Hello,

We sell survey and inspection equipment from a catalogue to small surveying firms, labs and technical colleges. Customers keep asking for an aircraft that carries our heavier sensors and still travels in the back of a car. Please design a six-rotor drone with folding arms, 1,300 mm between opposite rotors. We expect to sell 150 a year.

It carries 4 kg and hovers for 27 minutes with that load. For gusts it needs short bursts of thrust of at least twice its laden weight. Our sensor mounts clip to two 12 mm rods at 155 mm centres, running across the aircraft, and need 300 mm of free height under the rods. Sensors plug into a four-way M12 socket with battery voltage at up to 4 A and a data bus.

It must fly on the packs we already stock: 44.4 V, 22 Ah, 206 x 182 x 63 mm, 5 kg. One person should unfold the aircraft and change the pack without tools. Folded, with its propellers on, it goes into a case 700 x 700 mm inside and 750 mm high. With the pack but no sensor it should weigh no more than 14 kg.

It works outdoors in dust, dew and damp grass, but isn't flown in rain. Pilots land hard. Allow for a touchdown at twice the laden weight on both skids, nose or tail first, or sliding sideways with half that force. Colleges repair their own machines, so a motor or its electronics must be replaceable without scrapping the arm.

We aim for a build cost of 4,000 euros without the pack. Processes and suppliers are up to you.

Regards,
Product manager, survey equipment

The designer's answer:

### What the aircraft has to carry

I add up 3.5 kg of frame and electronics, 5.0 kg of pack, 2.7 kg of arms and motors, 0.9 kg of rotors, 0.5 kg of blades and 0.1 kg of locks: 12.7 kg. My mass goal is 11 kg, but I size for the heavier sum. With 4 kg of payload that is 16.7 kg, or 164 N.

- **Hover:** 164 / 6 = 27 N a rotor.
- **Full thrust:** 73 N a rotor, 438 N in all. At 458 mm from the hinge, one rotor puts 33 N m into its arm root.
- **Touchdown:** 328 N, so 164 N a skid, with 82 N sideways. A hit on the skid's tip, 262 mm from the leg, gives 43 N m.

### Folding 1.9 m into a 700 mm case

With propellers spread the aircraft covers 1,910 mm. The arms fold down beside the legs like an umbrella.

| Choice | Taken | Alternative | Why it loses |
|---|---|---|---|
| Fold | Downward | Sideways, in the frame's plane | Hinges are 197 mm apart and arms 458 mm long, so each arm would cross its neighbours' hinges |
| Propeller | 610 mm | 660 mm | Rotors are 649 mm apart, so discs would overlap; 610 leaves 39 mm |
| Frame | Two 3 mm plates, 40 mm apart | One 3 mm plate | 33 N m across a lobe about 150 mm wide is about 150 MPa in bending, too much for the laminate |
| Plate material | Phenolic laminate | Carbon laminate | Stiffer, but dearer; the screw holes bear only 22 MPa |
| Arm tube | Carbon, 25 x 22 mm | Aluminium, same size | Similar stiffness, but 120 g against 69 g: 0.3 kg over six |

The cost aim settles the plate material. Carbon goes only into stock tubes, where it saves mass.

Folded, the aircraft stands 642 mm high on less than 620 mm square. The blades must be turned back along the arms, because the pods hang only about 90 mm above the ground.

### A hinge without slack

Each arm root turns on a 5 mm hardened pin between the 7 mm cheeks of a milled block. Thrust presses the root's tail onto the block's floor. With a lever of at most 14 mm, that is 33 / 0.014 = 2.4 kN. Block and root sleeve are therefore 7075.

A plain locking pin needs clearance, and 0.1 mm at its 14.7 mm lever becomes 3 mm at the rotor. I use a sprung 6 mm pin on a 7-degree wedge. Its 3.5 mm of spare run takes up 0.43 mm of play and wear. It slips back only if friction on both faces falls below tan 3.5° = 0.06; the faces are greased, so this needs a test, and a flatter wedge if it slips. Downward, a 2 g landing puts about 6 N m on the lock, or about 410 N at the pin.

Two springs give 8 N locked and 16 N at full travel. Pushing both knobs inward frees the arm; on raising, the rounded heel pushes the pin aside and it snaps home.

### Rotor and power

The propeller sits straight on an outrunner motor. It should lift 26 N for 0.75 N m at 2,800 rpm. Torque follows thrust, so hover needs 0.78 N m against 0.9 rated, and full thrust 0.75 x 73 / 26 = 2.1 N m against 2.2 peak. The 6 mm shaft runs in two 696 bearings 20 mm apart; a clip under the lower one takes the thrust.

Hover draws an estimated 1,700 W. The pack holds 44.4 x 22 = 977 Wh; 78% of it gives 0.45 h.

At 5,100 rpm a 40 g blade, centred 135 mm out, pulls 0.040 x 0.135 x 534² = 1.5 kN. Its 8 mm eye on a 6 mm steel bush bears 32 MPa.

Each motor's controller sits below it in a finned, gasketed cup. Four screws release the cup, and four more the motor, so the arm stays whole.

Each arm outlet has its own fuse, but a short in the main leads or on the distribution board would pass those by and could start a fire. So a 200 A class T fuse sits in the plus lead, about 50 mm behind the battery plug. Blowing in flight would bring the aircraft down: six motors at their peak draw 192 A and the payload 4 A, 196 A in all, which is under the fuse's rating, and a small excess would take minutes to melt it. Even a pack of only 5 milliohms would drive no more than 50.4 / 0.005 = 10 kA into a short; the fuse breaks 20 kA.

### Pack, payload and hard landings

The pack lies between the lower plate and a floor 91 mm below it. Pads and pack take 68 mm. Lifting the pack 9 mm over its front stop leaves 14 mm above it. The 7 mm main leads hang about 18 mm down at their lowest, so the pack pushes them up a little. The main fuse is 24 mm high in its boot, too much for that gap, so it hangs beside the pack, held under the lower plate by two cable ties that are cut to change it. The pack slides out forward, with the canopy on.

In a sideways slide the trailing leg puts 164 x 0.114 + 82 x 0.457 = 56 N m into the floor. Across its central window the laminate would see about 180 MPa. An aluminium channel joins the legs instead, at 58 MPa.

The payload rods hang in rubber, with collars outside the hangers. The channel ends just above the rods' undersides, so it costs no payload height.

### Pieces and processes at 150 a year

| Pieces | Material | Process | What it asks of the shape |
|---|---|---|---|
| Deck plates, floor, tray | Phenolic laminate | Routed | Flat outlines, round inside corners |
| Hinge block, root sleeve, hub, hub plate | 7075-T6 | Milled | Few directions of cut |
| Pod mount, leg socket, rail hanger | 6061-T6 | Milled | Saw slits in mount and socket, which clamp tubes |
| Pod cup, motor base, bell cap | 6061-T6 | Turned, then milled | Round bodies |
| Posts, lock knobs | 6061-T6 | Turned | Bar sizes |
| Hinge pin, lock pin, motor shaft | 420 stainless | Turned, hardened, ground | Plain seats |
| Leg bridge, battery stops | 6061-T6 | Sawn stock, drilled | Constant section |
| Blades, skid tees | PA6-GF30 | Injection moulded | Draw directions; identical tee halves |
| Canopy | ASA | Vacuum formed | Sloping sides |
| Gaskets, pads | Silicone, EPDM | Laser-cut | Flat |
| Blade washers | Acetal | Laser-cut | Flat |
| Rotor ring; blade bush | S235; 303 stainless | Turned | Round bodies |
| Lamp lens; skid plugs | PC; EPDM | Moulded | A clear parting line |
| Lock springs | 304 stainless | Coiled | Closed ends |
| Circuit boards | FR4 | Etched, soldered, varnished | Flat |

Tubes, bearings, stators, magnets, avionics, plugs, the main fuse and fasteners are bought.

### Leads through a folding joint

Each arm's two supply wires and signal lead share a braided sleeve. It runs over the lock pin and through the forked tail into the root; a bow over the pin and waves in the tube hold the 15 mm that folding draws out. A tie on the lower plate spares the plugs. The distribution board lies between the plates, and its arm plugs are reached through windows under the canopy.

The satellite antenna and compass sit on a nose tongue; the main leads loop out at the rear. The flight controller rides on soft balls at about 22 Hz, below the 39 Hz and more of the hovering rotors.

### Assembly and repair

Motors and pods are built first. Sleeve and pod are clamped on the tube in a jig, then the tube is drilled and pinned. The pinch screws get only 0.35 N m, to spare the carbon. The floor with legs and rails takes the lower deck, then the arms, top deck and canopy. Propellers and pack come last.

### Check against the brief

- **1,300 mm between rotors:** met, 1,299 mm at propeller height.
- **4 kg on 12 mm rods at 155 mm:** met; at full thrust each rod sees about 21 MPa, and carbon tube bears several hundred.
- **300 mm under the rods:** met, 443 mm.
- **M12 socket, 4 A and data:** met; four ways for 60 V and 4 A, against 50.4 V charged, with a CAN bus.
- **27 minutes:** to be tested; 27 by estimate, without margin. A sensor drawing 4 A takes 178 W more and leaves 24, so the mass has to come down toward my 11 kg goal.
- **Twice the laden weight:** to be tested; 2.7 by calculation. The main plug allows such current for 30 seconds.
- **Stocked pack:** met in size, with 207 mm between the stops' pads and 86 mm of height. The buyer has yet to say whether it has a QS8-S plug and gives 196 A.
- **No tools:** met; knobs, straps and plugs work by hand.
- **Case:** met, under 620 mm square and 642 mm high.
- **14 kg:** to be tested on the scale; 12.7 kg by the heavier sum.
- **Touchdown:** to be tested. On a tip landing the skid tube sees about 230 MPa in bending, and the 3 mm floor takes the legs' fore-and-aft moment, against which the open channel helps little. Beside the channel, 35 N m across 266 mm of floor is about 90 MPa, too near the 100 to 135 at which such laminate breaks. The floor must be thicker or ribbed before the test.
- **Dust and damp:** to be tested. Controllers are enclosed and boards varnished, but the motor windings are open to the air that cools them, so they must be ordered varnished.
- **Repair:** met; four screws for the cup, four for the motor.
- **4,000 euros:** not costed; quotes for 150 sets have to show it. Laminate plates, sawn sections and stock tubes serve it.

Some weak spots stay open. Folded arms hang by their weight without a catch, and only friction holds the folded blades; both need a strap, which isn't in the model yet. Blade bending at full thrust has to be worked out at the root, with fatigue, and then tested.

design.py (build123d, millimetres) builds the pieces and their assembly, and ends with product, the parts list, where each made piece names the folder of its shop programs. Its other words: bodies: what moves as one, the first standing still; joins: how the copies of a body hold; joints: a tree, each at 0 in the pose drawn; after: joints that move first; holds_by: the pair that keeps a setting, or hand, or load; stops: copies that meet at the end of a range; springs: their two ends; cables: drawn only; order: each copy with the way it comes from, and how far; show: about six seconds of the product at work; yearly: how many are made in a year; spec: the ratings, loads, sizes and flows of such a product; drives: what moves each axis; tools: tool points with their payload; balances: it walks, flies, swims or balances. Part 1 of 3:

FILE: design.py
"""Folding-arm hexacopter, 1300 mm wheelbase. X runs toward the nose, Z is up."""
import math
from functools import cache

from build123d import *


# ---------------------------------------------------------------- frame
ARM_HEADINGS = (30, 90, 150, 210, 270, 330)
ROTOR_ANGLES = (92, 92, 95, 82, 103, 92)
BLADE_LAGS = (0, -4, 0, 0, 0, 3, 0, 0, 0, -3, 0, 0)
CLOCKWISE = (True, False, True, False, True, False)  # seen from above
PLATE_T, PLATE_GAP = 3, 40
FLOOR_Z, BAY_H = 469, 91
BAY_Z = FLOOR_Z + PLATE_T
LOWER_Z = BAY_Z + BAY_H
GAP_Z = LOWER_Z + PLATE_T
TOP_Z = GAP_Z + PLATE_GAP
DECK_Z = TOP_Z + PLATE_T
LOBE_R, LOBE_CORNER, LOBE_CORNER_R = 187, (184, 49), 28
VALLEY_R, VALLEY_FILLET = 161, 50
NOSE_X, NOSE_HALF, NOSE_ROOT = 225, 37, (186, 54)
TAIL_X, TAIL_HALF = 188, 30
M2_5_CLEAR, M3_CLEAR, M4_CLEAR, LEAD_IN = 2.7, 3.4, 4.3, 0.3
SPACER_D, BAY_POST_D, POST_THREAD = 5, 6.35, 9
RIM_POST_R, TAIL_POST_R = 162, 181
CANOPY_SCREW_R, CANOPY_SCREW_ANGLES = 122.5, (60, 120, 240, 300)
BAY_POSTS = [(x, side * y) for x, y in ((137, 112), (0, 147), (-140, 56)) for side in (1, -1)]
WINDOW_R, WINDOW_L, WINDOW_W = 78, 56, 42  # under the canopy, for finger and thumb at both plugs of each arm
CABLE_X, SIDE_PORT = 70, (105, 108)  # the leads to the bay floor go down beside the battery's way out
TOP_GROMMET, LOWER_GROMMET, GROMMET_LIP = (11, 16, 18), (32, 38, 41), 1.5  # bore, plate's hole, lip
TIE_R, TIE_ANGLE, TIE_SPAN, TIE_W, TIE_T, BATTERY_LEAD_D = 95, 235, 7, 2.5, 1, 7  # takes the pull on the minus lead; the fuse's ties take it on the plus lead
FUSE, FUSE_AT, FUSE_TIE_XS = (80, 24, 24), (-30, -123), (-44, -16)  # in its boot, under the lower plate and beside the battery
LOOM_D, LOOM_TIE_R = 8, 108  # an arm's three leads in their braided sleeve, tied down to spare the plugs
FLOOR_OUTLINE = ((150, 113, 4), (134, 129, 8), (86, 129, 25), (62, 155, 12), (-126, 155, 8), (-150, 131, 8))  # x, y, corner radius
FLOOR_WINDOW = (96, 44)  # under the battery

# ---------------------------------------------------------------- canopy
CANOPY_WALL, CANOPY_H, CANOPY_SHOULDER, CANOPY_DRAFT, CANOPY_EDGE_R = 1.6, 33, 16, 5, 3
CANOPY_SIDE, CANOPY_CORNER, CANOPY_TOP = 115, 122, 66  # centre to long side, to cut corner, to the flat top's side
CANOPY_FLANGE, CANOPY_LUG_R, CANOPY_HOLE_D = 5, 5.5, 4
CANOPY_PORT_D, CANOPY_PORT_Z = 4.8, 2  # an open notch: the canopy lifts off the antenna's lead

# ---------------------------------------------------------------- arm hinge, about its pin
PIVOT_R, PIVOT_Z, DIHEDRAL, FOLD = 197, 577, 4, 90
HINGE_PIN_D, PIN_PLAY = 5, 0.03
BLOCK_W, BLOCK_GAP, BLOCK_BACK, BLOCK_FLOOR = 36, 22, -58, -7
BLOCK_BOTTOM, BLOCK_TOP = GAP_Z - PIVOT_Z, TOP_Z - PIVOT_Z
NOSE_R, NOSE_BOTTOM, NOSE_TOP = 8, -6.8, 19
BLOCK_SCREWS = [(x, y) for x in (-50.5, -18) for y in (14.5, -14.5)]
BLOCK_THREAD = 7.5
BLOCK_WINDOW_X, BLOCK_WINDOW_Z, BLOCK_WINDOW_L, BLOCK_WINDOW_W = -35, (-1.5, 20.5), 22, 8
BLOCK_HEAD_HOLE_D = 8  # room for the screw of a bay post
TOE_W, TOE_BACK, TOE_BOTTOM, TOE_R, TOE_PLAY = 16, -16, -17, 2, 0.4  # the folded arm's seat, in a notch of the lower plate
LOCK_X, LOCK_Z, LOCK_D, LOCK_TRAVEL, LOCK_SLOT_W = -14.7, 10, 6, 9.5, 6.1
WEDGE, LOCK_TAKE_UP = 7, 3.5  # the tail's top against the slot, and the pin's spare run: it closes 0.43 mm of play and wear
LOCK_PIN_L, LOCK_STUD_D, LOCK_STUD_L = BLOCK_W + 0.4, 4, 5.5
KNOB_D, KNOB_L, KNOB_THREAD, KNOB_CHAMFER = 10, 11, 7.7, 1.5
SPRING_D, SPRING_WIRE, SPRING_COILS, SPRING_FREE, SPRING_BORE = 3.9, 0.5, 34, 45, 4.2
SPRING_SCREW_D, SPRING_SCREW_L = 5, 5
SPRING_X = BLOCK_BACK + SPRING_SCREW_L
SPRING_L = LOCK_X - LOCK_D / 2 - SPRING_X
HINGE_HEAD_D, HINGE_HEAD_H, HINGE_GROOVE_D, CLIP_T, CLIP_GROOVE_W = 7.5, 2, 4, 0.7, 0.8
HINGE_GRIP = BLOCK_W + 0.2
HINGE_PIN_L = HINGE_GRIP + CLIP_GROOVE_W + 1.5

# ---------------------------------------------------------------- tubes and their clamps
TUBE_D, TUBE_WALL, CLAMP_BORE = 25, 1.5, 25.05  # wall
EAR_W, SLIT_W, SLIT_SAW_D = 11, 1.2, 40
DOWEL_D, DOWEL_L, DOWEL_WALL = 3, 4, 0.6  # spring pins ISO 8752, which clock the tube; to free it they are drifted inward
TUBE_Z, ARM_L = 5.5, 458  # the tube lies above the hinge pin; hinge pin to rotor axis
SLEEVE_D, SLEEVE_BACK, SLEEVE_SEAT, SLEEVE_END = 28, 9, 13, 51
SLEEVE_FILLET, SLEEVE_EAR, SLEEVE_EAR_X = 5, 22.5, 33
SLEEVE_SCREWS, SLEEVE_SCREW_DROP, SLEEVE_DOWEL_X = (39, 46.5), 18.6, 25
TAIL_W, TAIL_SLOT, TAIL_R, TAIL_RISE, TAIL_FILLET = 21.7, 11, 22, 14, 5
HEEL_R = 8  # the descending heel meets the lock pin at 71 degrees or more to its slot, and cams it aside even when dry
WAY_D, WAY_Z, WAY_BORE, WAY_X, WAY_L = 10.5, 10, 8.5, 7, 8  # the loom runs over the lock pin and slides in a bush
TILT, TAIL_SLOPE, FOLDED = (math.radians(angle) for angle in (DIHEDRAL, WEDGE - DIHEDRAL, FOLD - DIHEDRAL))
TAIL_TOP = LOCK_Z * math.cos(TILT + TAIL_SLOPE) - LOCK_X * math.sin(TILT + TAIL_SLOPE) - LOCK_D / 2  # from the hinge pin, square to the wedge
BLOCK_FOOT = round(SLEEVE_BACK * math.cos(FOLDED) + (TUBE_Z - SLEEVE_D / 2) * math.sin(FOLDED), 1)  # the folded sleeve lies flat on this face

# ---------------------------------------------------------------- pod, about the rotor axis at the height of the tube
POD_D, POD_LOW_D, POD_TOP, POD_BOTTOM, POD_ROOM_D, POD_DECK = 62, 59.6, 11, -15, 55, 8
SOCKET_D, SOCKET_MOUTH, SOCKET_SEAT, SOCKET_END, SOCKET_DOWEL_X = 30, -78, -45, -42, -58
SOCKET_SCREWS, SOCKET_SCREW_DROP, SOCKET_EAR_R, SOCKET_FILLET = (-69, -49), 19.5, 4.5, 4.1
NECK_START_R, NECK_END, NECK_TOP = 16.2, (-19, 23), 3.5
PORT_D, PORT_Z, GROMMET_BORE, GROMMET_L, SEALANT_PLAY = 12, -4.5, 9, 18, 0.1
LAMP_D, LAMP_Z = 3.1, 8
LENS_R, LENS_L, LENS_WALL = 14.5, 8.5, 1.4
LUG_CIRCLE_R, LUG_R, LUG_FILLET, LUG_THREAD = 26, 3, 4.2, 7.5
MOTOR_PCD, MOTOR_PILOT_D, LEAD_HOLE_X, LEAD_HOLE_D, LEAD_BUSH_BORE = 30, 20, 22.7, 9, 7
WELL_PLAY, WELL_WALL = 1, 1  # the pilot is a blind well, which keeps the leads off the turning shaft and its clip
GASKET_T, GASKET_SEAT_H, GASKET_SEAT_D = 1, 0.8, 58.4  # squeezed 20 % when the cup's lip meets the mount
CUP_TOP, CUP_BOTTOM, CUP_FLOOR, CUP_ROUND = POD_BOTTOM, -24, -19, 8
CUP_HEAD_D, CUP_HEAD_Z = 5, -19.8
FIN_GROOVE_W, FIN_GROOVE_H, FIN_PLACES = 2.4, 2.4, (4.6, 9.2, 13.8)
BOARD_T = 1.6
ESC_D, ESC_Z, ESC_SCREW_Y, ESC_BOSS_D, ESC_THREAD = 53, -16.5, 22.5, 6, 5.8
THERMAL_PAD_X, THERMAL_PAD, THERMAL_PAD_T = 5, (18, 34), 3  # self-adhesive, squeezed under the MOSFETs
ESC_SUPPLY_PADS, ESC_PHASE_PADS = ((-19.3, 6.5), (-19.3, -6.5)), ((16.4, 10), (16.4, 0), (16.4, -10))
ESC_SIGNAL_AT, ESC_LAMP_AT = (8, -20.7), (-6.9, -21.1)  # keyed plugs
BULLET_D, BULLET_H, BULLET_SPIGOT, BULLET_HOLE, BULLET_NECK, BULLET_REACH = 5, 17, 3.1, 3.2, 4, 4.5  # 4 mm bullet plugs with the lead at the side
BULLET_TURNS = (55, -55, 150, 245, 215)  # where each lead leaves its plug: plus, minus and the three phases
ARM_TUBE_L = ARM_L + SOCKET_SEAT - SLEEVE_SEAT

# ---------------------------------------------------------------- motor, in the pod's frame
BASE_FLOOR, BASE_RIM, BASE_RIM_BORE, BASE_HUB_D, BASE_SPIGOT = 13.5, 18, 55, 36, 9
BASE_WINDOW_W = 20
VENTS, VENT_W, VENT_OFFSET = 18, 2.4, 18  # skewed: each passes the axis at the offset
BASE_VENT_Z, CAP_VENT_Z = 14.5, 39.5
BEARING_BORE, BEARING_D, BEARING_W, BEARING_RING_D, BEARING_SHOULDER_D = 6, 15, 5, 8.9, 13.2  # 696 with rubber seals
BEARING_SEAT_D = BEARING_D - 0.01  # M7, for aluminium that runs warm
STATOR_D, STATOR_BORE, STATOR_Z, STATOR_H, STATOR_SHOULDER_D, STATOR_SLOTS, END_TURN = 53, 20, 22, 12, 24, 24, 3
TUBE_TOP = STATOR_Z + STATOR_H
BEARING_ZS = (BASE_SPIGOT, TUBE_TOP - BEARING_W)
GLUE_PLAY = 0.04
BELL_D, RING_BORE, RING_Z, RING_TOP = 60, 57.4, 18.5, 36.5
MAGNET_BORE, MAGNET_W, POLES = 53.8, 5, 28
CAP_SPIGOT_Z, CAP_RIM_TOP, CAP_TOP, CAP_BOSS_D, CAP_BOSS_TOP = 34.5, 41, 43, 27, 46
CAP_ROOM_D, CAP_ROOM_TOP, CAP_HUB_D, CAP_HUB_Z, CAP_NOSE_D = 53, 40.5, 25, 38, 8.5
SHAFT_PRESS_D, SHAFT_D, SHAFT_GROOVE_D, SHIM_T, SHIM_D = 6.02, 5.99, 5, 0.2, 8  # the shim is picked to leave 0.1 of end play
PROP_PILOT_D, PROP_PILOT_H, PROP_PCD = 10, 3, 18
SHAFT_CLIP_Z = BASE_SPIGOT - SHIM_T - CLIP_T
SHAFT_END = SHAFT_CLIP_Z - 1.6
WELL_FLOOR = SHAFT_END - WELL_PLAY
WELL_BOTTOM = WELL_FLOOR - WELL_WALL

# ---------------------------------------------------------------- propeller
BLADE_PIVOT, BLADE_FOLD = 26, 90
HUB_W, HUB_WEB_TOP, HUB_PAD_TOP, HUB_PAD_X = 18, 51, 55, 12.4
ROOT_R, ROOT_T, ROOT_HOLE, WASHER_D, WASHER_T = 9.5, 6, 6.15, 16, 0.5
EYE_D, EYE_T = 12, 8  # a boss on both faces of the root: the eye bears 32 MPa at 5100 rpm
ROOT_GATE_X = -9.2  # a flat, so that the gate's scar clears the hub
BLADE_Z = HUB_PAD_TOP + WASHER_T + EYE_T / 2
WAVE_D, WAVE_BORE, WAVE_H, WAVE_SEAT_D, BLADE_PLAY = 11.6, 9.4, 2, 12, 0.25  # the wave spring gives the blade 0.13 N m of friction
WAVE_SEAT = WAVE_H - BLADE_PLAY
WAVE_Z = BLADE_Z + EYE_T / 2 + WASHER_T
HUB_PLATE_Z = WAVE_Z + BLADE_PLAY
HUB_PILLAR_X, HUB_PILLAR_TOP = BLADE_PIVOT - ROOT_R - 0.05, HUB_PLATE_Z - 0.3
HUB_PLATE_T, HUB_PLATE_WAIST, HUB_DOME_D, HUB_DOME_H, HUB_KEY_HOLE = 3.5, 13, 13, 2, 4
HUB_FLUTES, HUB_FLUTE_D = 6, 4.2  # round each dome
BUSH_D, BUSH_BORE, BUSH_SEAT, BUSH_PLAY = 6, 4.1, 1.5, 0.06
BUSH_L = WAVE_Z + WAVE_H - HUB_PAD_TOP + 2 * BUSH_SEAT  # the screw draws hub and plate tight on the bush
# From the pivot: x, leading edge y and z, trailing edge y and z, thickness, edge land, camber. 24 x 8.5 inch.
BLADE_ROWS = (
    (11, ROOT_R, 0, -ROOT_R, 0, ROOT_T, ROOT_T, 0),
    (20, 11, 1, -13, -1.2, 5.4, 3.8, 0.2),
    (30, 13.5, 3, -22.5, -5.5, 4.8, 2, 1),
    (44, 16.5, 5.5, -31.5, -11, 4.4, 1, 1.8),
    (64, 19, 6.2, -30.5, -10, 4.2, 0.9, 2),
    (94, 20.5, 5.5, -28, -8, 3.9, 0.8, 2),
    (134, 20.5, 4, -24, -6.5, 3.4, 0.8, 1.8),
    (174, 19.5, 1.8, -20, -6, 3, 0.8, 1.5),
    (214, 17.5, -0.8, -15.5, -6.2, 2.5, 0.8, 1.2),
    (254, 14.5, -3.1, -10.7, -6.8, 1.9, 0.8, 0.8),
    (269, 12.7, -4.2, -8.7, -7, 1.7, 0.8, 0.5),
    (275, 9, -2.6, -9.2, -4.2, 2, 1.3, 0.3),
    (279, -1, 1, -10.5, 0.5, 2, 1.6, 0.1),
)

# ---------------------------------------------------------------- landing gear
SKID_D, SKID_WALL, SKID_L, TRACK, LEG_SPLAY = 16, 1, 525, 392, 14
PLUG_D, PLUG_HEAD, PLUG_SHANK = 17.5, 4, 12
SKID_Z = PLUG_D / 2
BRIDGE_W, BRIDGE_H, BRIDGE_WALL, BRIDGE_L = 50.8, 25.4, 3, 220  # a channel under the floor, which keeps the legs from spreading up to 240 N m
LEG_Z = FLOOR_Z - BRIDGE_WALL
LEG_AXIS_L = (LEG_Z - SKID_Z) / math.cos(math.radians(LEG_SPLAY))
LEG_Y = TRACK / 2 - (LEG_Z - SKID_Z) * math.tan(math.radians(LEG_SPLAY))
LEG_FLANGE, LEG_FLANGE_Z, LEG_SCREW_PITCH, LEG_THREAD = (44, 54), -13, (32, 38), 6.6
LEG_SOCKET_D, LEG_SEAT, LEG_MOUTH, LEG_FILLET, LEG_EAR, LEG_DRAIN_D = 29, -15, -70, 6.5, 24.5, 18
LEG_PINCH_ZS, LEG_PINCH_Y, LEG_EAR_Z, LEG_DOWEL_Z = (-65, -55), -20.5, -50, -54
TEE_WALL, TEE_GAP, TEE_L, TEE_H, TEE_SEAT = 2, 0.4, 64, 47, 10.25
TEE_PEG_D, TEE_PEG_HOLE, TEE_PEG_Z = 6, 6.2, 28  # keys the skid to the leg
SKID_PEG_XS, SKID_PEG_REACH = (25, -25), 2  # pegs through the skid's wall keep it from levering out of the open tee
TEE_SCREWS, TEE_EAR_R, TEE_EAR_T, TEE_LIP = [(x, z) for x in (19, -19) for z in (15, 42)], 4, 4, 45
TEE_FOOT, TEE_WAIST, TEE_WAIST_R = 28, 16, 6  # the flange runs out over the skid's pegs, and on from ear to ear
LEG_TUBE_L = round(LEG_AXIS_L + LEG_SEAT - TEE_SEAT)

# ---------------------------------------------------------------- bay and avionics
BATTERY, BATTERY_X, PAD_T, PAD_W, PAD_Y = (206, 182, 63), 10, 5, 24, 40
STOP_FOOT, STOP_H, STOP_WALL, STOP_L, STOP_PLAY, STOP_SCREW = 19.05, 12.7, 2, 90, 0.5, (8, 22)  # an angle before and behind the battery
STOP_PAD_T, STOP_PAD_H = 3, 12  # rubber between angle and pack
STRAP_X, STRAP_W, STRAP_T, STRAP_SLOT_W = 72, 20, 1.5, 3.5
RAIL_D, RAIL_WALL, RAIL_L, RAIL_PITCH, RAIL_DROP = 12, 1, 190, 155, 20  # payload rails, 12 mm at 155 centres
HANGER_Y, HANGER_T, HANGER_BORE, HANGER_R, HANGER_SCREW_X, HANGER_BAR = 70, 6, 16, 11, 21, 7
RAIL_GROMMET = (RAIL_D - 0.5, HANGER_BORE, HANGER_BORE + 3)  # grips the rail
HANGER_BRIDGE = (34, 2.2)  # the strap passes here
COLLAR_D, COLLAR_W = 24, 8  # outside each hanger, and wider than its eye
OUTLET_D, OUTLET_HOLE, OUTLET_FLANGE, OUTLET_L, OUTLET_THREAD = 12, 12.2, (17, 3), 14, 11  # the payload's M12 socket, IEC 61076-2-101, facing down
RADIO, RADIO_AT, RADIO_SCREW_X = (74, 34, 13), (14, -123), 30
ANTENNA_D, ANTENNA_L, ANTENNA_RISE, ANTENNA_Z = 9, 150, 9, 25
SMA_D, SMA_L, SMA_AT, SMA_NUT, SMA_NUT_Z = 6.35, 5, (-12, -8), (8, 6), 1  # SMA, 1/4-36: barrel on the radio, free nut on the antenna
RECEIVER, RECEIVER_AT, RECEIVER_SCREW_X = (34, 22, 11), (40, 120), 21  # beside the battery's way out
AERIALS, AERIAL_D, AERIAL_L, AERIAL_HOLE = ((45, 143), (-40, 143)), 5, 75, 6  # the receiver's two whips hang below floor and battery
GNSS_D, GNSS_H, GNSS_X, GNSS_RIBS, GNSS_PCD = 52, 22, 188, 24, 30
DAMPER_D, DAMPER_H, DAMPER_WALL, DAMPER_NECK, DAMPER_LIP, DAMPER_BORE = 13, 10, 0.8, 6, 9, 3  # hollow balls: the tray rides at 22 Hz, under the rotors' 39 Hz and more
DAMPERS = [(x, y) for x in (24, -24) for y in (32, -32)]
TRAY, AUTOPILOT = (84, 80), (80, 45, 15)
TRAY_Z = DECK_Z + DAMPER_H
PDB_SIDE, PDB_POST_H, PDB_HOLE_R = 66, 8, 66  # centre to a side of the hexagon
PDB_Z = GAP_Z + PDB_POST_H
PDB_OUTLET_R, PDB_SIGNAL_AT = 52, (59, -13.5)  # in each arm's frame
PDB_INLET_Y, PDB_WIRE_HOLE, XT60_PIN_HOLE = 8.5, 5.2, 2.7  # the battery feeds the board in its middle
PDB_POWER_AT, PDB_BUS_AT, PDB_PAYLOAD_AT = (66, 0), (-62, 0), (46, 4)  # two plugs of the flight controller, and the payload's
XT60, XT60_PITCH, XT60_SOCKET_L = (17, 15.5, 8.2), 7.2, 10  # plug: length, width, height
MAIN_PLUG, MAIN_PITCH, MAIN_AT, MAIN_DROOP = (42, 26, 12), 13, (-137, -125, 540), 38
BALANCE_PLUG, BALANCE_AT = (30, 7, 17), (-174, -146, 496)

MIN_Z = (Align.CENTER, Align.CENTER, Align.MIN)
MAX_Z = (Align.CENTER, Align.CENTER, Align.MAX)


def polar(r, angle):
    return r * math.cos(math.radians(angle)), r * math.sin(math.radians(angle))


def turned(x, y, angle):
    c, s = polar(1, angle)
    return x * c - y * s, x * s + y * c


BLOCK_HOLES = [turned(PIVOT_R + x, y, a) for a in ARM_HEADINGS for x, y in BLOCK_SCREWS]
RIM_POSTS = [polar(RIM_POST_R, a) for a in CANOPY_SCREW_ANGLES] + [(-TAIL_POST_R, 0)]
CANOPY_POSTS = [polar(CANOPY_SCREW_R, a) for a in CANOPY_SCREW_ANGLES]
GNSS_HOLES = [polar(GNSS_PCD / 2, a) for a in (0, 120, 240)]
PDB_HOLES = [polar(PDB_HOLE_R, a) for a in CANOPY_SCREW_ANGLES]
POD_LUGS = [polar(LUG_CIRCLE_R, a) for a in (45, 135, 225, 315)]
MOTOR_SCREWS = [polar(MOTOR_PCD / 2, a) for a in (45, 135, 225, 315)]
PROP_SCREWS = [polar(PROP_PCD / 2, a) for a in (0, 90, 180, 270)]
ESC_SCREWS = [(0, ESC_SCREW_Y), (0, -ESC_SCREW_Y)]
BLADE_PIVOTS = [(BLADE_PIVOT, 0), (-BLADE_PIVOT, 0)]
LEG_SCREWS = [(i * LEG_SCREW_PITCH[0] / 2, j * LEG_SCREW_PITCH[1] / 2) for i in (1, -1) for j in (1, -1)]
HANGERS = [(i * RAIL_PITCH / 2, j * HANGER_Y) for i in (1, -1) for j in (1, -1)]
LEG_HOLES = [(x, side * LEG_Y + y) for side in (1, -1) for x, y in LEG_SCREWS]
HANGER_HOLES = [(x + i * HANGER_SCREW_X, y) for x, y in HANGERS for i in (1, -1)]
STOPS = [(BATTERY_X + side * (BATTERY[0] / 2 + STOP_PLAY + STOP_PAD_T), side) for side in (1, -1)]
STOP_SCREWS = [(side * STOP_SCREW[1], STOP_SCREW[0]) for side in (1, -1)]
STOP_HOLES = [(x + side * across, along) for x, side in STOPS for along, across in STOP_SCREWS]
RADIO_HOLES = [(RADIO_AT[0] + i * RADIO_SCREW_X, RADIO_AT[1]) for i in (1, -1)]
RECEIVER_HOLES = [(RECEIVER_AT[0] + i * RECEIVER_SCREW_X, RECEIVER_AT[1]) for i in (1, -1)]
TIE_HOLES = [turned(TIE_R, side * (TIE_SPAN + TIE_T) / 2, TIE_ANGLE) for side in (1, -1)]
FUSE_TIE_HOLES = [(x, FUSE_AT[1] + side * (FUSE[1] + TIE_T) / 2) for x in FUSE_TIE_XS for side in (1, -1)]
LOOM_TIE_HOLES = [turned(LOOM_TIE_R, side * (LOOM_D + TIE_T) / 2, a) for a in ARM_HEADINGS for side in (1, -1)]
TOP_PORTS, SIDE_PORTS = [(CABLE_X, 0), (-CABLE_X, 0)], [(SIDE_PORT[0], side * SIDE_PORT[1]) for side in (1, -1)]
TOP_HOLES = BLOCK_HOLES + RIM_POSTS + CANOPY_POSTS + [(GNSS_X + x, y) for x, y in GNSS_HOLES]
LOWER_HOLES = BLOCK_HOLES + RIM_POSTS + CANOPY_POSTS + BAY_POSTS + PDB_HOLES + TIE_HOLES + FUSE_TIE_HOLES + LOOM_TIE_HOLES
FLOOR_HOLES = BAY_POSTS + LEG_HOLES + HANGER_HOLES + STOP_HOLES + RADIO_HOLES + RECEIVER_HOLES


# ================================================================ sketches that several pieces share
def rounded_outline(corners):
    """A closed outline through (x, y, corner radius)."""
    with BuildSketch(mode=Mode.PRIVATE) as outline:
        with BuildLine():
            Polyline([c[:2] for c in corners], close=True)
        make_face()
        for x, y, radius in corners:
            if radius:
                fillet(outline.vertices().sort_by_distance((x, y, 0))[0], radius)
    return outline.sketch


def both_sides(half):
    return list(half) + [(x, -y, r) for x, y, r in reversed(half) if abs(y) > 1e-6]


def half_section(points):
    """The section of a turned piece through (radius, z), in the XZ plane."""
    return Face(Wire.make_polygon([(r, 0, z) for r, z in points]))


def scalloped_outline(nose):
    """A lobe at each arm, valleys between them, a short tail and, on the top plate, the antenna's tongue."""
    x, y = LOBE_CORNER
    lobe = lambda a: [(*turned(x, -y, a), LOBE_CORNER_R), (*polar(LOBE_R, a), 200), (*turned(x, y, a), LOBE_CORNER_R)]
    valley = lambda a: [(*polar(VALLEY_R, a), VALLEY_FILLET)]
    front = [(NOSE_X, NOSE_HALF, 32), (*NOSE_ROOT, 0)] if nose else valley(0) + lobe(30)[:1]
    tail = [(*turned(x - 7, y - 5, 150), 20), (-TAIL_X, TAIL_HALF, 15)]
    return rounded_outline(both_sides(front + lobe(30)[1:] + valley(60) + lobe(90) + valley(120) + lobe(150)[:2] + tail))


def clamp_section(diameter, reach, blend):
    """A ring's outside with the keel for its pinch screws toward -y."""
    with BuildSketch(mode=Mode.PRIVATE) as section:
        Circle(diameter / 2)
        Rectangle(EAR_W, reach, align=(Align.CENTER, Align.MAX))
        fillet(section.vertices().filter_by(lambda v: abs(abs(v.X) - EAR_W / 2) < 0.01 and v.Y > 0.1 - reach), blend)
    return section.sketch


def saw_cut(start, end):
    """What the slitting saw sweeps between two of its centres."""
    with BuildSketch(mode=Mode.PRIVATE) as cut:
        middle = ((start[0] + end[0]) / 2, (start[1] + end[1]) / 2)
        SlotCenterPoint(middle, end, SLIT_SAW_D)
    return cut.sketch


def pod_room_outline(bosses=()):
    """The controller's room, with a lug at each cup screw."""
    with BuildSketch(mode=Mode.PRIVATE) as room:
        Circle(POD_ROOM_D / 2)
        with Locations(POD_LUGS):
            Circle(LUG_R, mode=Mode.SUBTRACT)
        for x, y in bosses:
            SlotCenterPoint((x, y * 1.2), (x, y), ESC_BOSS_D, mode=Mode.SUBTRACT)
        fillet([v for v in room.vertices() if abs(math.hypot(v.X, v.Y) - POD_ROOM_D / 2) < 0.01 and abs(v.Y) > 1], LUG_FILLET if not bosses else 2.5)
    return room.sketch


def vent_lines(inner_r, outer_r, skip=0):
    """Both ends of each skewed vent; those within skip degrees of +x are left out."""
    ends = [(math.sqrt(r * r - VENT_OFFSET**2), VENT_OFFSET) for r in (inner_r, outer_r)]
    mouth = math.degrees(math.asin(VENT_OFFSET / (BELL_D / 2)))
    angles = [360 * (k + 0.5) / VENTS for k in range(VENTS)]
    return [[turned(x, y, a - mouth) for x, y in ends] for a in angles if skip <= a <= 360 - skip]


def vent_slots(lines):
    with BuildSketch(mode=Mode.PRIVATE) as slots:
        for a, b in lines:
            SlotCenterPoint(((a[0] + b[0]) / 2, (a[1] + b[1]) / 2), b, VENT_W)
    return slots.sketch


BASE_VENTS, CAP_VENTS = vent_lines(25.5, 33, skip=40), vent_lines(24.5, 32)
SLIT_DEPTH = TUBE_D / 2 - 1 + SLIT_SAW_D / 2  # the saw's centre from the tube's axis
SLEEVE_SLIT = ((SLEEVE_END + 25, TUBE_Z - SLIT_DEPTH), (SLEEVE_EAR_X - 3, TUBE_Z - SLIT_DEPTH))
SOCKET_SLIT = ((SOCKET_MOUTH - 25, -SLIT_DEPTH), (SOCKET_SEAT - 9, -SLIT_DEPTH))
LEG_SLIT = ((-SLIT_DEPTH, LEG_MOUTH - 25), (-SLIT_DEPTH, LEG_EAR_Z + 8))


# ================================================================ frame
def make_top_plate():
    with BuildPart() as plate:
        with BuildSketch():
            add(scalloped_outline(nose=True))
            with PolarLocations(WINDOW_R, len(ARM_HEADINGS), start_angle=ARM_HEADINGS[0]):
                SlotOverall(WINDOW_L, WINDOW_W, mode=Mode.SUBTRACT)
            with Locations(TOP_PORTS):
                Circle(TOP_GROMMET[1] / 2, mode=Mode.SUBTRACT)
            with Locations(DAMPERS):
                Circle(DAMPER_NECK / 2, mode=Mode.SUBTRACT)
            with Locations(TOP_HOLES):
                Circle(M3_CLEAR / 2, mode=Mode.SUBTRACT)
        extrude(amount=PLATE_T)
    return plate.part


def make_lower_plate():
    with BuildPart() as plate:
        with BuildSketch():
            add(scalloped_outline(nose=False))
            with PolarLocations(PIVOT_R, len(ARM_HEADINGS), start_angle=ARM_HEADINGS[0]):
                RectangleRounded(2 * (TOE_PLAY - TOE_BACK), TOE_W + 2 * TOE_PLAY, TOE_R, mode=Mode.SUBTRACT)
            Circle(LOWER_GROMMET[1] / 2, mode=Mode.SUBTRACT)
            with Locations(SIDE_PORTS):
                Circle(TOP_GROMMET[1] / 2, mode=Mode.SUBTRACT)
            with Locations(LOWER_HOLES):
                Circle(M3_CLEAR / 2, mode=Mode.SUBTRACT)
        extrude(amount=PLATE_T)
    return plate.part


def make_bay_floor():
    with BuildPart() as floor:
        with BuildSketch():
            add(rounded_outline(both_sides(FLOOR_OUTLINE)))
            RectangleRounded(*FLOOR_WINDOW, 10, mode=Mode.SUBTRACT)
            with GridLocations(2 * STRAP_X, BATTERY[1] + STRAP_SLOT_W, 2, 2):
                SlotOverall(STRAP_W + STRAP_SLOT_W + 1, STRAP_SLOT_W, mode=Mode.SUBTRACT)
            with Locations(AERIALS):
                Circle(AERIAL_HOLE / 2, mode=Mode.SUBTRACT)
            with Locations(SIDE_PORT):
                Circle(OUTLET_HOLE / 2, mode=Mode.SUBTRACT)
            with Locations(FLOOR_HOLES):
                Circle(M3_CLEAR / 2, mode=Mode.SUBTRACT)
        extrude(amount=PLATE_T)
    return floor.part


def make_autopilot_tray():
    with BuildPart() as tray:
        with BuildSketch():
            RectangleRounded(*TRAY, 8)
            with Locations(DAMPERS):
                Circle(DAMPER_NECK / 2, mode=Mode.SUBTRACT)
        extrude(amount=PLATE_T)
    return tray.part


def make_post(diameter, length):
    with BuildPart() as post:
        Cylinder(diameter / 2, length, align=MIN_Z)
        chamfer(post.edges().filter_by(GeomType.CIRCLE), 0.2)
        Cylinder(1.5, POST_THREAD, align=MIN_Z, mode=Mode.SUBTRACT)
        with Locations((0, 0, length)):
            Cylinder(1.5, POST_THREAD, align=MAX_Z, mode=Mode.SUBTRACT)
    return post.part


def make_spacer_post():
    return make_post(SPACER_D, PLATE_GAP)


def make_bay_post():
    return make_post(BAY_POST_D, BAY_H)


def canopy_plan(grow):
    with BuildSketch(mode=Mode.PRIVATE) as plan:
        RegularPolygon(CANOPY_SIDE + grow, 6, major_radius=False, rotation=30)
        RegularPolygon(CANOPY_CORNER + grow, 6, major_radius=False, mode=Mode.INTERSECT)
    return plan.sketch


def canopy_dome(inset):
    """The faceted dome, inset from its outer skin."""
    slope = (CANOPY_H - CANOPY_SHOULDER) / (CANOPY_SIDE - CANOPY_TOP)
    top = CANOPY_H - inset
    side = CANOPY_TOP - inset * math.tan(math.atan(slope) / 2)
    with BuildPart(mode=Mode.PRIVATE) as dome:
        for z, apothem in ((0, side + top / slope), (top, side)):
            with BuildSketch(Plane.XY.offset(z)):
                RegularPolygon(apothem, 6, major_radius=False, rotation=30)
        loft(ruled=True)
        extrude(canopy_plan(-inset), amount=CANOPY_H, taper=CANOPY_DRAFT, mode=Mode.INTERSECT)
        fillet([e for e in dome.edges() if e.center().Z > 1], CANOPY_EDGE_R - inset)
    return dome.part


def canopy_flange_outline():
    with BuildSketch(mode=Mode.PRIVATE) as flange:
        add(canopy_plan(CANOPY_FLANGE))
        with Locations(CANOPY_POSTS):
            Circle(CANOPY_LUG_R)
        fillet(flange.vertices(), 2)
    return flange.sketch


def make_canopy():
    with BuildPart() as canopy:
        extrude(canopy_flange_outline(), amount=CANOPY_WALL)
        add(canopy_dome(0))
        add(canopy_dome(CANOPY_WALL), mode=Mode.SUBTRACT)
        with Locations(CANOPY_POSTS):
            Cylinder(CANOPY_HOLE_D / 2, CANOPY_WALL, align=MIN_Z, mode=Mode.SUBTRACT)
        with BuildSketch(Plane.YZ.offset(CANOPY_TOP)):
            SlotCenterPoint((0, 0), (0, CANOPY_PORT_Z), CANOPY_PORT_D)
        extrude(amount=CANOPY_SIDE + CANOPY_FLANGE - CANOPY_TOP + 1, mode=Mode.SUBTRACT)
    return canopy.part


# ================================================================ arm hinge
def make_hinge_block():
    side = ((BLOCK_BACK, BLOCK_BOTTOM, 0), (BLOCK_FOOT, BLOCK_BOTTOM, 0), (BLOCK_FOOT, NOSE_BOTTOM, 0), (NOSE_R, NOSE_BOTTOM, NOSE_R - 1),
            (NOSE_R, NOSE_TOP, 3), (-2, NOSE_TOP, 7), (-12, BLOCK_TOP, 0), (BLOCK_BACK, BLOCK_TOP, 0))
    with BuildPart() as block:
        with BuildSketch(Plane.XZ):
            add(rounded_outline(side))
            Circle(HINGE_PIN_D / 2, mode=Mode.SUBTRACT)
            with Locations((LOCK_X + (LOCK_TAKE_UP - LOCK_TRAVEL) / 2, LOCK_Z)):
                SlotCenterToCenter(LOCK_TRAVEL + LOCK_TAKE_UP - (LOCK_SLOT_W - LOCK_D), LOCK_SLOT_W, mode=Mode.SUBTRACT)
            with Locations([(BLOCK_WINDOW_X, z) for z in BLOCK_WINDOW_Z]):
                SlotOverall(BLOCK_WINDOW_L, BLOCK_WINDOW_W, mode=Mode.SUBTRACT)
        extrude(amount=BLOCK_W / 2, both=True)
        with BuildSketch(Plane.XY.offset(TOE_BOTTOM)) as toe:
            with Locations((BLOCK_FOOT, 0)):
                Rectangle(BLOCK_FOOT - TOE_BACK, TOE_W, align=(Align.MAX, Align.CENTER))
            fillet(toe.vertices().group_by(Axis.X)[0], TOE_R)
        extrude(amount=BLOCK_BOTTOM - TOE_BOTTOM)
        # the channel between the cheeks, open right through ahead of the foot
        with Locations((0, 0, BLOCK_FLOOR)):
            Box(-3 * BLOCK_BACK, BLOCK_GAP, PLATE_GAP, align=MIN_Z, mode=Mode.SUBTRACT)
        with Locations((BLOCK_FOOT, 0, 0)):
            Box(3 * NOSE_R, BLOCK_GAP, PLATE_GAP, align=(Align.MIN, Align.CENTER, Align.CENTER), mode=Mode.SUBTRACT)
        with Locations((BAY_POSTS[2][1] - PIVOT_R, 0, BLOCK_BOTTOM)):
            Cylinder(BLOCK_HEAD_HOLE_D / 2, BLOCK_FLOOR - BLOCK_BOTTOM, align=MIN_Z, mode=Mode.SUBTRACT)
        with Locations([(x, y, z) for x, y in BLOCK_SCREWS for z in (BLOCK_BOTTOM, BLOCK_TOP - BLOCK_THREAD)]):
            Cylinder(1.5, BLOCK_THREAD, align=MIN_Z, mode=Mode.SUBTRACT)
        # spring bores, shut by set screws
        for diameter, depth in ((SPRING_BORE, LOCK_X - LOCK_TRAVEL - BLOCK_BACK), (SPRING_SCREW_D, SPRING_SCREW_L + 1.5)):
            with BuildSketch(Plane.YZ.offset(BLOCK_BACK)):
                with Locations([(y, LOCK_Z) for _, y in BLOCK_SCREWS[:2]]):
                    Circle(diameter / 2)
            extrude(amount=depth, mode=Mode.SUBTRACT)
    return block.part


def make_root_sleeve():
    keel = lambda x: TUBE_Z - SLEEVE_D / 2 - (x - SLEEVE_BACK) / math.tan(FOLDED)  # upright once the arm is folded
    wedge = lambda x: TAIL_TOP / math.cos(TAIL_SLOPE) + x * math.tan(TAIL_SLOPE)
    heel = (BLOCK_FLOOR + TAIL_R * math.sin(TILT)) / math.cos(TILT)
    belly = BLOCK_FLOOR / math.cos(TILT)
    with BuildPart() as sleeve:
        with BuildSketch(Plane.YZ.offset(SLEEVE_BACK)):
            with Locations((0, TUBE_Z)):
                add(clamp_section(SLEEVE_D, SLEEVE_EAR, SLEEVE_FILLET))
        extrude(amount=SLEEVE_END - SLEEVE_BACK)
        # the keel stays only where the pinch screws are
        with BuildSketch(Plane.XZ):
            add(rounded_outline(((0, keel(0), 0), (0, -30, 0), (SLEEVE_EAR_X + 4, -30, 0), (SLEEVE_EAR_X, keel(SLEEVE_EAR_X), SLEEVE_FILLET))))
        extrude(amount=SLEEVE_D / 2, both=True, mode=Mode.SUBTRACT)
        # forked tail: its underside lies on the block's floor, its top under the lock pin
        with BuildSketch(Plane.XZ) as tail:
            add(rounded_outline(((-TAIL_R, heel, 0), (0, belly, 0), (SLEEVE_BACK, belly, 0), (SLEEVE_BACK, TAIL_RISE, 0), (1, TAIL_RISE, TAIL_FILLET),
                                 (-7, wedge(-7), TAIL_FILLET), (-TAIL_R, wedge(-TAIL_R), 0))))
            Circle(TAIL_R, mode=Mode.INTERSECT)
            fillet(tail.vertices().sort_by_distance((-TAIL_R, heel, 0))[0], HEEL_R)
        extrude(amount=TAIL_W / 2, both=True)
        with Locations((SLEEVE_BACK, 0, 0)):
            Box(2 * TAIL_R, TAIL_SLOT, 2 * TAIL_R, align=(Align.MAX, Align.CENTER, Align.CENTER), mode=Mode.SUBTRACT)
        for diameter, start, z in ((CLAMP_BORE, SLEEVE_SEAT, TUBE_Z), (WAY_D, SLEEVE_BACK, WAY_Z)):
            with BuildSketch(Plane.YZ.offset(start)):
                with Locations((0, z)):
                    Circle(diameter / 2)
            extrude(amount=SLEEVE_END, mode=Mode.SUBTRACT)
        with BuildSketch(Plane.XZ):
            Circle(HINGE_PIN_D / 2)
            with Locations([(x, TUBE_Z - SLEEVE_SCREW_DROP) for x in SLEEVE_SCREWS]):
                Circle(1.5)
        extrude(amount=TAIL_W, both=True, mode=Mode.SUBTRACT)
        with BuildSketch(Plane.XZ):
            with Locations([(x, TUBE_Z - SLEEVE_SCREW_DROP) for x in SLEEVE_SCREWS]):
                Circle(M3_CLEAR / 2)
        extrude(amount=EAR_W, mode=Mode.SUBTRACT)
        extrude(Plane.XZ * saw_cut(*SLEEVE_SLIT), amount=SLIT_W / 2, both=True, mode=Mode.SUBTRACT)
        with Locations((SLEEVE_DOWEL_X, 0, TUBE_Z)):
            Cylinder(DOWEL_D / 2, SLEEVE_D, align=MIN_Z, mode=Mode.SUBTRACT)
    return sleeve.part


def hinge_pin_profile(stock=0):
    """From the tip to the head; stock is left on what is ground."""
    r, head, groove = (HINGE_PIN_D - PIN_PLAY) / 2 + stock, HINGE_HEAD_D / 2, HINGE_GROOVE_D / 2
    return [(0, HINGE_PIN_L), (r - stock - 0.4, HINGE_PIN_L), (r, HINGE_PIN_L - 0.4 - stock), (r, HINGE_GRIP + CLIP_GROOVE_W), (groove, HINGE_GRIP + CLIP_GROOVE_W),
            (groove, HINGE_GRIP), (r, HINGE_GRIP), (r, 0), (head, 0), (head, -HINGE_HEAD_H), (0, -HINGE_HEAD_H)]


def make_hinge_pin():
    with BuildPart() as pin:
        revolve(half_section(hinge_pin_profile()), Axis.Z)
    return pin.part


def lock_pin_profile(stock=0):
    """From the middle to one end: the body, a thread relief and the M4 stud."""
    r, stud, end = LOCK_D / 2 + stock, LOCK_STUD_D / 2, LOCK_PIN_L / 2
    return [(r, end - 0.2 - stock), (r - stock - 0.2, end), (stud - 0.5, end), (stud - 0.5, end + 1.3), (stud, end + 1.3), (stud, end + LOCK_STUD_L - 0.5),
            (stud - 0.5, end + LOCK_STUD_L), (0, end + LOCK_STUD_L)]


def make_lock_pin():
    half = lock_pin_profile()
    with BuildPart() as pin:
        revolve(half_section([(r, -z) for r, z in reversed(half)] + half), Axis.Z)
    return pin.part


def make_lock_knob():
    with BuildPart() as knob:
        Cylinder(KNOB_D / 2, KNOB_L, align=MIN_Z)
        chamfer(knob.edges().sort_by(Axis.Z)[-1], KNOB_CHAMFER)
        Cylinder(LOCK_STUD_D / 2, KNOB_THREAD, align=MIN_Z, mode=Mode.SUBTRACT)
    return knob.part


def make_ring(outer, bore, height):
    with BuildPart() as ring:
        with BuildSketch():
            Circle(outer / 2)
            Circle(bore / 2, mode=Mode.SUBTRACT)
        extrude(amount=height)
    return ring.part


def make_lock_spring():
    return make_ring(SPRING_D, SPRING_D - 2 * SPRING_WIRE, SPRING_L)


ARM_DOWELS = (SLEEVE_DOWEL_X - SLEEVE_SEAT, ARM_L + SOCKET_DOWEL_X - SLEEVE_SEAT)
LEG_DOWELS = (LEG_SEAT - LEG_DOWEL_Z,)
LEG_PEGS = (LEG_TUBE_L + TEE_SEAT - TEE_PEG_Z,)
SKID_PEGS = [SKID_L / 2 + x for x in SKID_PEG_XS]


def make_tube(diameter, wall, length, dowels=(), pegs=()):
    """Along x from 0; the dowel holes look up, and the peg holes go right through."""
    with BuildPart() as tube:
        with BuildSketch(Plane.YZ):
            Circle(diameter / 2)
            Circle(diameter / 2 - wall, mode=Mode.SUBTRACT)
        extrude(amount=length)
        for x in dowels:
            with Locations((x, 0, 0)):
                Cylinder(DOWEL_D / 2, diameter, align=MIN_Z, mode=Mode.SUBTRACT)
        for x in pegs:
            with Locations((x, 0, 0)):
                Cylinder(TEE_PEG_HOLE / 2, 2 * diameter, mode=Mode.SUBTRACT)
    return tube.part


def make_arm_tube():
    return make_tube(TUBE_D, TUBE_WALL, ARM_TUBE_L, ARM_DOWELS)


def make_leg_tube():
    return make_tube(TUBE_D, TUBE_WALL, LEG_TUBE_L, LEG_DOWELS, LEG_PEGS)


def make_skid_tube():
    return make_tube(SKID_D, SKID_WALL, SKID_L, pegs=SKID_PEGS)


def make_payload_rail():
    return make_tube(RAIL_D, RAIL_WALL, RAIL_L)


# ================================================================ pod
def socket_ears():
    """Side view of the socket: a round ear at each pinch screw."""
    r, tip = SOCKET_EAR_R, -SOCKET_SCREW_DROP - SOCKET_EAR_R
    ear = lambda x, blend: [(x - r, POD_BOTTOM, 3.3), (x - r, tip, r - 0.1), (x + r, tip, r - 0.1), (x + r, POD_BOTTOM, blend)]
    corners = ear(SOCKET_SCREWS[0], 3.3) + ear(SOCKET_SCREWS[1], 0)
    return rounded_outline([(SOCKET_MOUTH, POD_TOP + 5, 0), (SOCKET_MOUTH, POD_BOTTOM, 0), *corners, (SOCKET_END, POD_BOTTOM, 0), (SOCKET_END, POD_TOP + 5, 0)])


def make_pod_mount():
    with BuildPart() as mount:
        # the neck flares from the socket into the pod and is flat on top
        with BuildSketch():
            with BuildLine():
                flare = TangentArc((SOCKET_END, NECK_START_R), NECK_END, tangent=(1, 0))
                Polyline(flare @ 1, (NECK_END[0], 0), (SOCKET_END, 0), flare @ 0)
            make_face()
        revolve(axis=Axis.X)
        split(bisect_by=Plane.XY.offset(NECK_TOP), keep=Keep.BOTTOM)
        split(bisect_by=Plane.XY.offset(POD_BOTTOM), keep=Keep.TOP)
        revolve(half_section([(0, POD_BOTTOM), (POD_LOW_D / 2, POD_BOTTOM), (POD_D / 2, 0), (POD_D / 2, POD_TOP), (0, POD_TOP)]), Axis.Z)
        with BuildPart():
            extrude(Plane.YZ.offset(SOCKET_MOUTH) * clamp_section(SOCKET_D, SOCKET_SCREW_DROP + SOCKET_EAR_R + 1, SOCKET_FILLET), amount=SOCKET_END - SOCKET_MOUTH)
            extrude(Plane.XZ * socket_ears(), amount=SOCKET_D, both=True, mode=Mode.INTERSECT)
        extrude(Plane.XY.offset(POD_BOTTOM) * pod_room_outline(), amount=POD_DECK - POD_BOTTOM, dir=(0, 0, 1), mode=Mode.SUBTRACT)
        with Locations((0, 0, WELL_BOTTOM)):
            Cylinder(MOTOR_PILOT_D / 2 + WELL_WALL, POD_DECK - WELL_BOTTOM, align=MIN_Z)
        with Locations((0, 0, WELL_FLOOR)):
            Cylinder(MOTOR_PILOT_D / 2, POD_TOP - WELL_FLOOR, align=MIN_Z, mode=Mode.SUBTRACT)
        with BuildSketch(Plane.XY.offset(POD_DECK)):
            with Locations(MOTOR_SCREWS):
                Circle(M3_CLEAR / 2)
            with Locations((LEAD_HOLE_X, 0)):
                Circle(LEAD_HOLE_D / 2)
        extrude(amount=POD_TOP - POD_DECK, mode=Mode.SUBTRACT)
        with Locations([(x, y, POD_BOTTOM) for x, y in POD_LUGS]):
            Cylinder(1.25, LUG_THREAD, align=MIN_Z, mode=Mode.SUBTRACT)
        for diameter, z, end in ((CLAMP_BORE, 0, SOCKET_SEAT), (PORT_D, PORT_Z, -POD_ROOM_D / 2 + 2), (LAMP_D, LAMP_Z, SOCKET_END)):
            with BuildSketch(Plane.YZ.offset(SOCKET_MOUTH)):
                with Locations((0, z)):
                    Circle(diameter / 2)
            extrude(amount=end - SOCKET_MOUTH, mode=Mode.SUBTRACT)
        for diameter, through in ((3, True), (M3_CLEAR, False)):
            with BuildSketch(Plane.XZ):
                with Locations([(x, -SOCKET_SCREW_DROP) for x in SOCKET_SCREWS]):
                    Circle(diameter / 2)
            extrude(amount=EAR_W, both=through, mode=Mode.SUBTRACT)
        extrude(Plane.XZ * saw_cut(*SOCKET_SLIT), amount=SLIT_W / 2, both=True, mode=Mode.SUBTRACT)
        with Locations((SOCKET_DOWEL_X, 0, 0)):
            Cylinder(DOWEL_D / 2, SOCKET_D, align=MIN_Z, mode=Mode.SUBTRACT)
    return mount.part


FIN_XS = [side * x for x in FIN_PLACES for side in (1, -1)]

def make_pod_cup():
    with BuildPart() as cup:
        with Locations((0, 0, CUP_BOTTOM)):
            Cylinder(POD_LOW_D / 2, CUP_TOP - CUP_BOTTOM, align=MIN_Z)
        fillet(cup.edges().sort_by(Axis.Z)[0], CUP_ROUND)
        extrude(Plane.XY.offset(CUP_FLOOR) * pod_room_outline(ESC_SCREWS), amount=CUP_TOP - CUP_FLOOR, dir=(0, 0, 1), mode=Mode.SUBTRACT)
        extrude(Plane.XY.offset(ESC_Z) * pod_room_outline(), amount=CUP_TOP - ESC_Z, dir=(0, 0, 1), mode=Mode.SUBTRACT)
        with Locations((0, 0, CUP_TOP)):
            Cylinder(GASKET_SEAT_D / 2, GASKET_SEAT_H, align=MAX_Z, mode=Mode.SUBTRACT)
        with Locations([(x, 0, CUP_BOTTOM) for x in FIN_XS]):
            Box(FIN_GROOVE_W, POD_D, FIN_GROOVE_H, align=MIN_Z, mode=Mode.SUBTRACT)
        with Locations([(x, y, CUP_BOTTOM) for x, y in POD_LUGS]):
            Cylinder(M2_5_CLEAR / 2, CUP_TOP - CUP_BOTTOM, align=MIN_Z, mode=Mode.SUBTRACT)
            Cylinder(CUP_HEAD_D / 2, CUP_HEAD_Z - CUP_BOTTOM, align=MIN_Z, mode=Mode.SUBTRACT)
        with Locations([(x, y, ESC_Z) for x, y in ESC_SCREWS]):
            Cylinder(1.25, ESC_THREAD, align=MAX_Z, mode=Mode.SUBTRACT)
    return cup.part


def make_pod_gasket():
    with BuildPart() as gasket:
        with BuildSketch():
            Circle(GASKET_SEAT_D / 2 - 0.1)
            add(pod_room_outline(), mode=Mode.SUBTRACT)
            with Locations(POD_LUGS):
                Circle(M2_5_CLEAR / 2, mode=Mode.SUBTRACT)
        extrude(amount=GASKET_T)
    return gasket.part


def make_thermal_pad():
    with BuildPart() as pad:
        with BuildSketch():
            RectangleRounded(*THERMAL_PAD, 3)
        extrude(amount=THERMAL_PAD_T)
    return pad.part


def lens_outline(inset):
    """The socket's end above the neck, with z along the arm."""
    with BuildSketch(mode=Mode.PRIVATE) as outline:
        Circle(LENS_R - inset)
        with Locations((0, NECK_TOP + 0.2 + inset)):
            Rectangle(2 * LENS_R, LENS_R, align=(Align.CENTER, Align.MIN), mode=Mode.INTERSECT)
        fillet(outline.vertices(), 2.6 - inset)
    return outline.sketch


def make_lamp_lens():
    with BuildPart() as lens:
        for inset, mode in ((0, Mode.ADD), (LENS_WALL, Mode.SUBTRACT)):
            loft([lens_outline(inset), Pos(0, 0, LENS_L - inset) * lens_outline(inset + 0.3)], ruled=True, mode=mode)
        fillet(lens.edges().filter_by_position(Axis.Z, LENS_L - LENS_WALL, LENS_L).filter_by(Plane.XY), LENS_WALL / 2)
    return lens.part


def make_speed_controller():
    with BuildPart() as board:
        with BuildSketch():
            Circle(ESC_D / 2)
            with Locations(POD_LUGS):
                Circle(LUG_R + 1.6, mode=Mode.SUBTRACT)
            with Locations(ESC_SCREWS):
                Circle(M2_5_CLEAR / 2, mode=Mode.SUBTRACT)
            with Locations(*ESC_SUPPLY_PADS, *ESC_PHASE_PADS):
                Circle(BULLET_HOLE / 2, mode=Mode.SUBTRACT)
        extrude(amount=BOARD_T)
    return board.part


def make_distribution_board():
    with BuildPart() as board:
        with BuildSketch():
            RegularPolygon(PDB_SIDE, 6, major_radius=False)
            with Locations(PDB_HOLES):
                Circle(1.6, mode=Mode.SUBTRACT)
            with Locations([(0, side * PDB_INLET_Y) for side in (1, -1)]):
                Circle(PDB_WIRE_HOLE / 2, mode=Mode.SUBTRACT)
            with Locations([turned(PDB_OUTLET_R, side * XT60_PITCH / 2, a) for a in ARM_HEADINGS for side in (1, -1)]):
                Circle(XT60_PIN_HOLE / 2, mode=Mode.SUBTRACT)
        extrude(amount=BOARD_T)
    return board.part


# ================================================================ motor
def motor_base_profile():
    rim, seat, shoulder, spigot = POD_D / 2, BEARING_SEAT_D / 2, BEARING_SHOULDER_D / 2, (MOTOR_PILOT_D - GLUE_PLAY) / 2
    tube = (STATOR_BORE - GLUE_PLAY) / 2
    return [(seat + 0.3, BASE_SPIGOT), (spigot - 0.4, BASE_SPIGOT), (spigot, BASE_SPIGOT + 0.4), (spigot, POD_TOP), (rim, POD_TOP), (rim, BASE_RIM - 0.5),
            (rim - 0.5, BASE_RIM), (BASE_RIM_BORE / 2, BASE_RIM), (BASE_RIM_BORE / 2, BASE_FLOOR), (BASE_HUB_D / 2, BASE_FLOOR), (BASE_HUB_D / 2, BASE_RIM),
            (STATOR_SHOULDER_D / 2, BASE_RIM), (STATOR_SHOULDER_D / 2, STATOR_Z), (tube, STATOR_Z), (tube, TUBE_TOP - 0.5), (tube - 0.5, TUBE_TOP),
            (seat + 0.3, TUBE_TOP), (seat, TUBE_TOP - 0.3), (seat, BEARING_ZS[1]), (shoulder, BEARING_ZS[1]), (shoulder, BASE_SPIGOT + BEARING_W),
            (seat, BASE_SPIGOT + BEARING_W), (seat, BASE_SPIGOT + 0.3)]


def make_motor_base():
    with BuildPart() as base:
        revolve(half_section(motor_base_profile()), Axis.Z)
        extrude(Plane.XY.offset(BASE_VENT_Z) * vent_slots(BASE_VENTS), amount=BASE_RIM - BASE_VENT_Z, mode=Mode.SUBTRACT)
        with Locations((POD_D / 2, 0, BASE_VENT_Z)):
            Box(12, BASE_WINDOW_W, BASE_RIM - BASE_VENT_Z, align=MIN_Z, mode=Mode.SUBTRACT)
        with Locations([(x, y, POD_TOP) for x, y in MOTOR_SCREWS]):
            Cylinder(1.5, BASE_RIM - POD_TOP, align=MIN_Z, mode=Mode.SUBTRACT)
        with Locations((LEAD_HOLE_X, 0, POD_TOP)):
            Cylinder(LEAD_HOLE_D / 2, BASE_FLOOR - POD_TOP, align=MIN_Z, mode=Mode.SUBTRACT)
    return base.part


def bell_cap_profile():
    rim, spigot, bore = BELL_D / 2, (RING_BORE - GLUE_PLAY) / 2, BEARING_BORE / 2
    return [(bore, TUBE_TOP), (CAP_NOSE_D / 2, TUBE_TOP), (CAP_NOSE_D / 2, CAP_HUB_Z), (CAP_HUB_D / 2, CAP_HUB_Z), (CAP_HUB_D / 2, CAP_ROOM_TOP),
            (CAP_ROOM_D / 2, CAP_ROOM_TOP), (CAP_ROOM_D / 2, CAP_SPIGOT_Z), (spigot - 0.3, CAP_SPIGOT_Z), (spigot, CAP_SPIGOT_Z + 0.3), (spigot, RING_TOP),
            (rim, RING_TOP), (rim, CAP_RIM_TOP), (rim - 1.5, CAP_TOP - 0.5), (CAP_BOSS_D / 2, CAP_TOP + 1), (CAP_BOSS_D / 2, CAP_BOSS_TOP),
            (bore + 0.3, CAP_BOSS_TOP), (bore, CAP_BOSS_TOP - 0.3)]


def make_bell_cap():
    with BuildPart() as cap:
        revolve(half_section(bell_cap_profile()), Axis.Z)
        extrude(Plane.XY.offset(TUBE_TOP) * vent_slots(CAP_VENTS), amount=CAP_VENT_Z - TUBE_TOP, mode=Mode.SUBTRACT)
        with Locations([(x, y, CAP_HUB_Z) for x, y in PROP_SCREWS]):
            Cylinder(1.5, CAP_BOSS_TOP - CAP_HUB_Z, align=MIN_Z, mode=Mode.SUBTRACT)
    return cap.part


def make_rotor_ring():
    with BuildPart() as ring:
        add(make_ring(BELL_D, RING_BORE, RING_TOP - RING_Z))
        chamfer(ring.edges().filter_by(GeomType.CIRCLE).group_by(Axis.Z)[-1], LEAD_IN)
    return ring.part


def shaft_profile(stock=0):
    """From the clip's end to the head; stock is left on what is ground."""
    r, seat, head, groove = SHAFT_D / 2 + stock, SHAFT_PRESS_D / 2 + stock, (PROP_PILOT_D - GLUE_PLAY) / 2 + stock, SHAFT_GROOVE_D / 2
    top, clip = CAP_BOSS_TOP + PROP_PILOT_H, SHAFT_CLIP_Z
    return [(0, SHAFT_END), (r - stock - 0.4, SHAFT_END), (r, SHAFT_END + 0.4 + stock), (r, clip), (groove, clip), (groove, clip + CLIP_GROOVE_W), (r, clip + CLIP_GROOVE_W),
            (r, TUBE_TOP + 1), (seat, TUBE_TOP + 1.5), (seat, CAP_BOSS_TOP), (head, CAP_BOSS_TOP), (head, top), (0, top)]


def make_motor_shaft():
    with BuildPart() as shaft:
        revolve(half_section(shaft_profile()), Axis.Z)
    return shaft.part


def make_stator():
    with BuildPart() as stator:
        with BuildSketch():
            Circle(STATOR_D / 2)
            Circle(STATOR_D / 2 - 1.2, mode=Mode.SUBTRACT)
            with PolarLocations(STATOR_D / 2, STATOR_SLOTS, start_angle=180 / STATOR_SLOTS):
                Rectangle(4, 1.5, mode=Mode.SUBTRACT)
            with PolarLocations(20, STATOR_SLOTS):
                Rectangle(11.5, 2.4)
            Circle(15.5)
            Circle(STATOR_BORE / 2, mode=Mode.SUBTRACT)
        extrude(amount=STATOR_H)
        with BuildSketch(Plane.XY.offset(-END_TURN)):
            with PolarLocations(20.5, STATOR_SLOTS):
                Polygon((-4.2, -1.85), (4.2, -2.9), (4.2, 2.9), (-4.2, 1.85), align=None)
        extrude(amount=STATOR_H + 2 * END_TURN)
    return stator.part


def make_magnet_set():
    with BuildPart() as magnets:
        with BuildSketch():
            Circle((RING_BORE - GLUE_PLAY) / 2)
            Circle(MAGNET_BORE / 2, mode=Mode.SUBTRACT)
            with PolarLocations(MAGNET_BORE / 2, POLES):
                Rectangle(2.4, math.pi * MAGNET_BORE / POLES - MAGNET_W, mode=Mode.SUBTRACT)
        extrude(amount=CAP_SPIGOT_Z - STATOR_Z + 0.5)
    return magnets.part
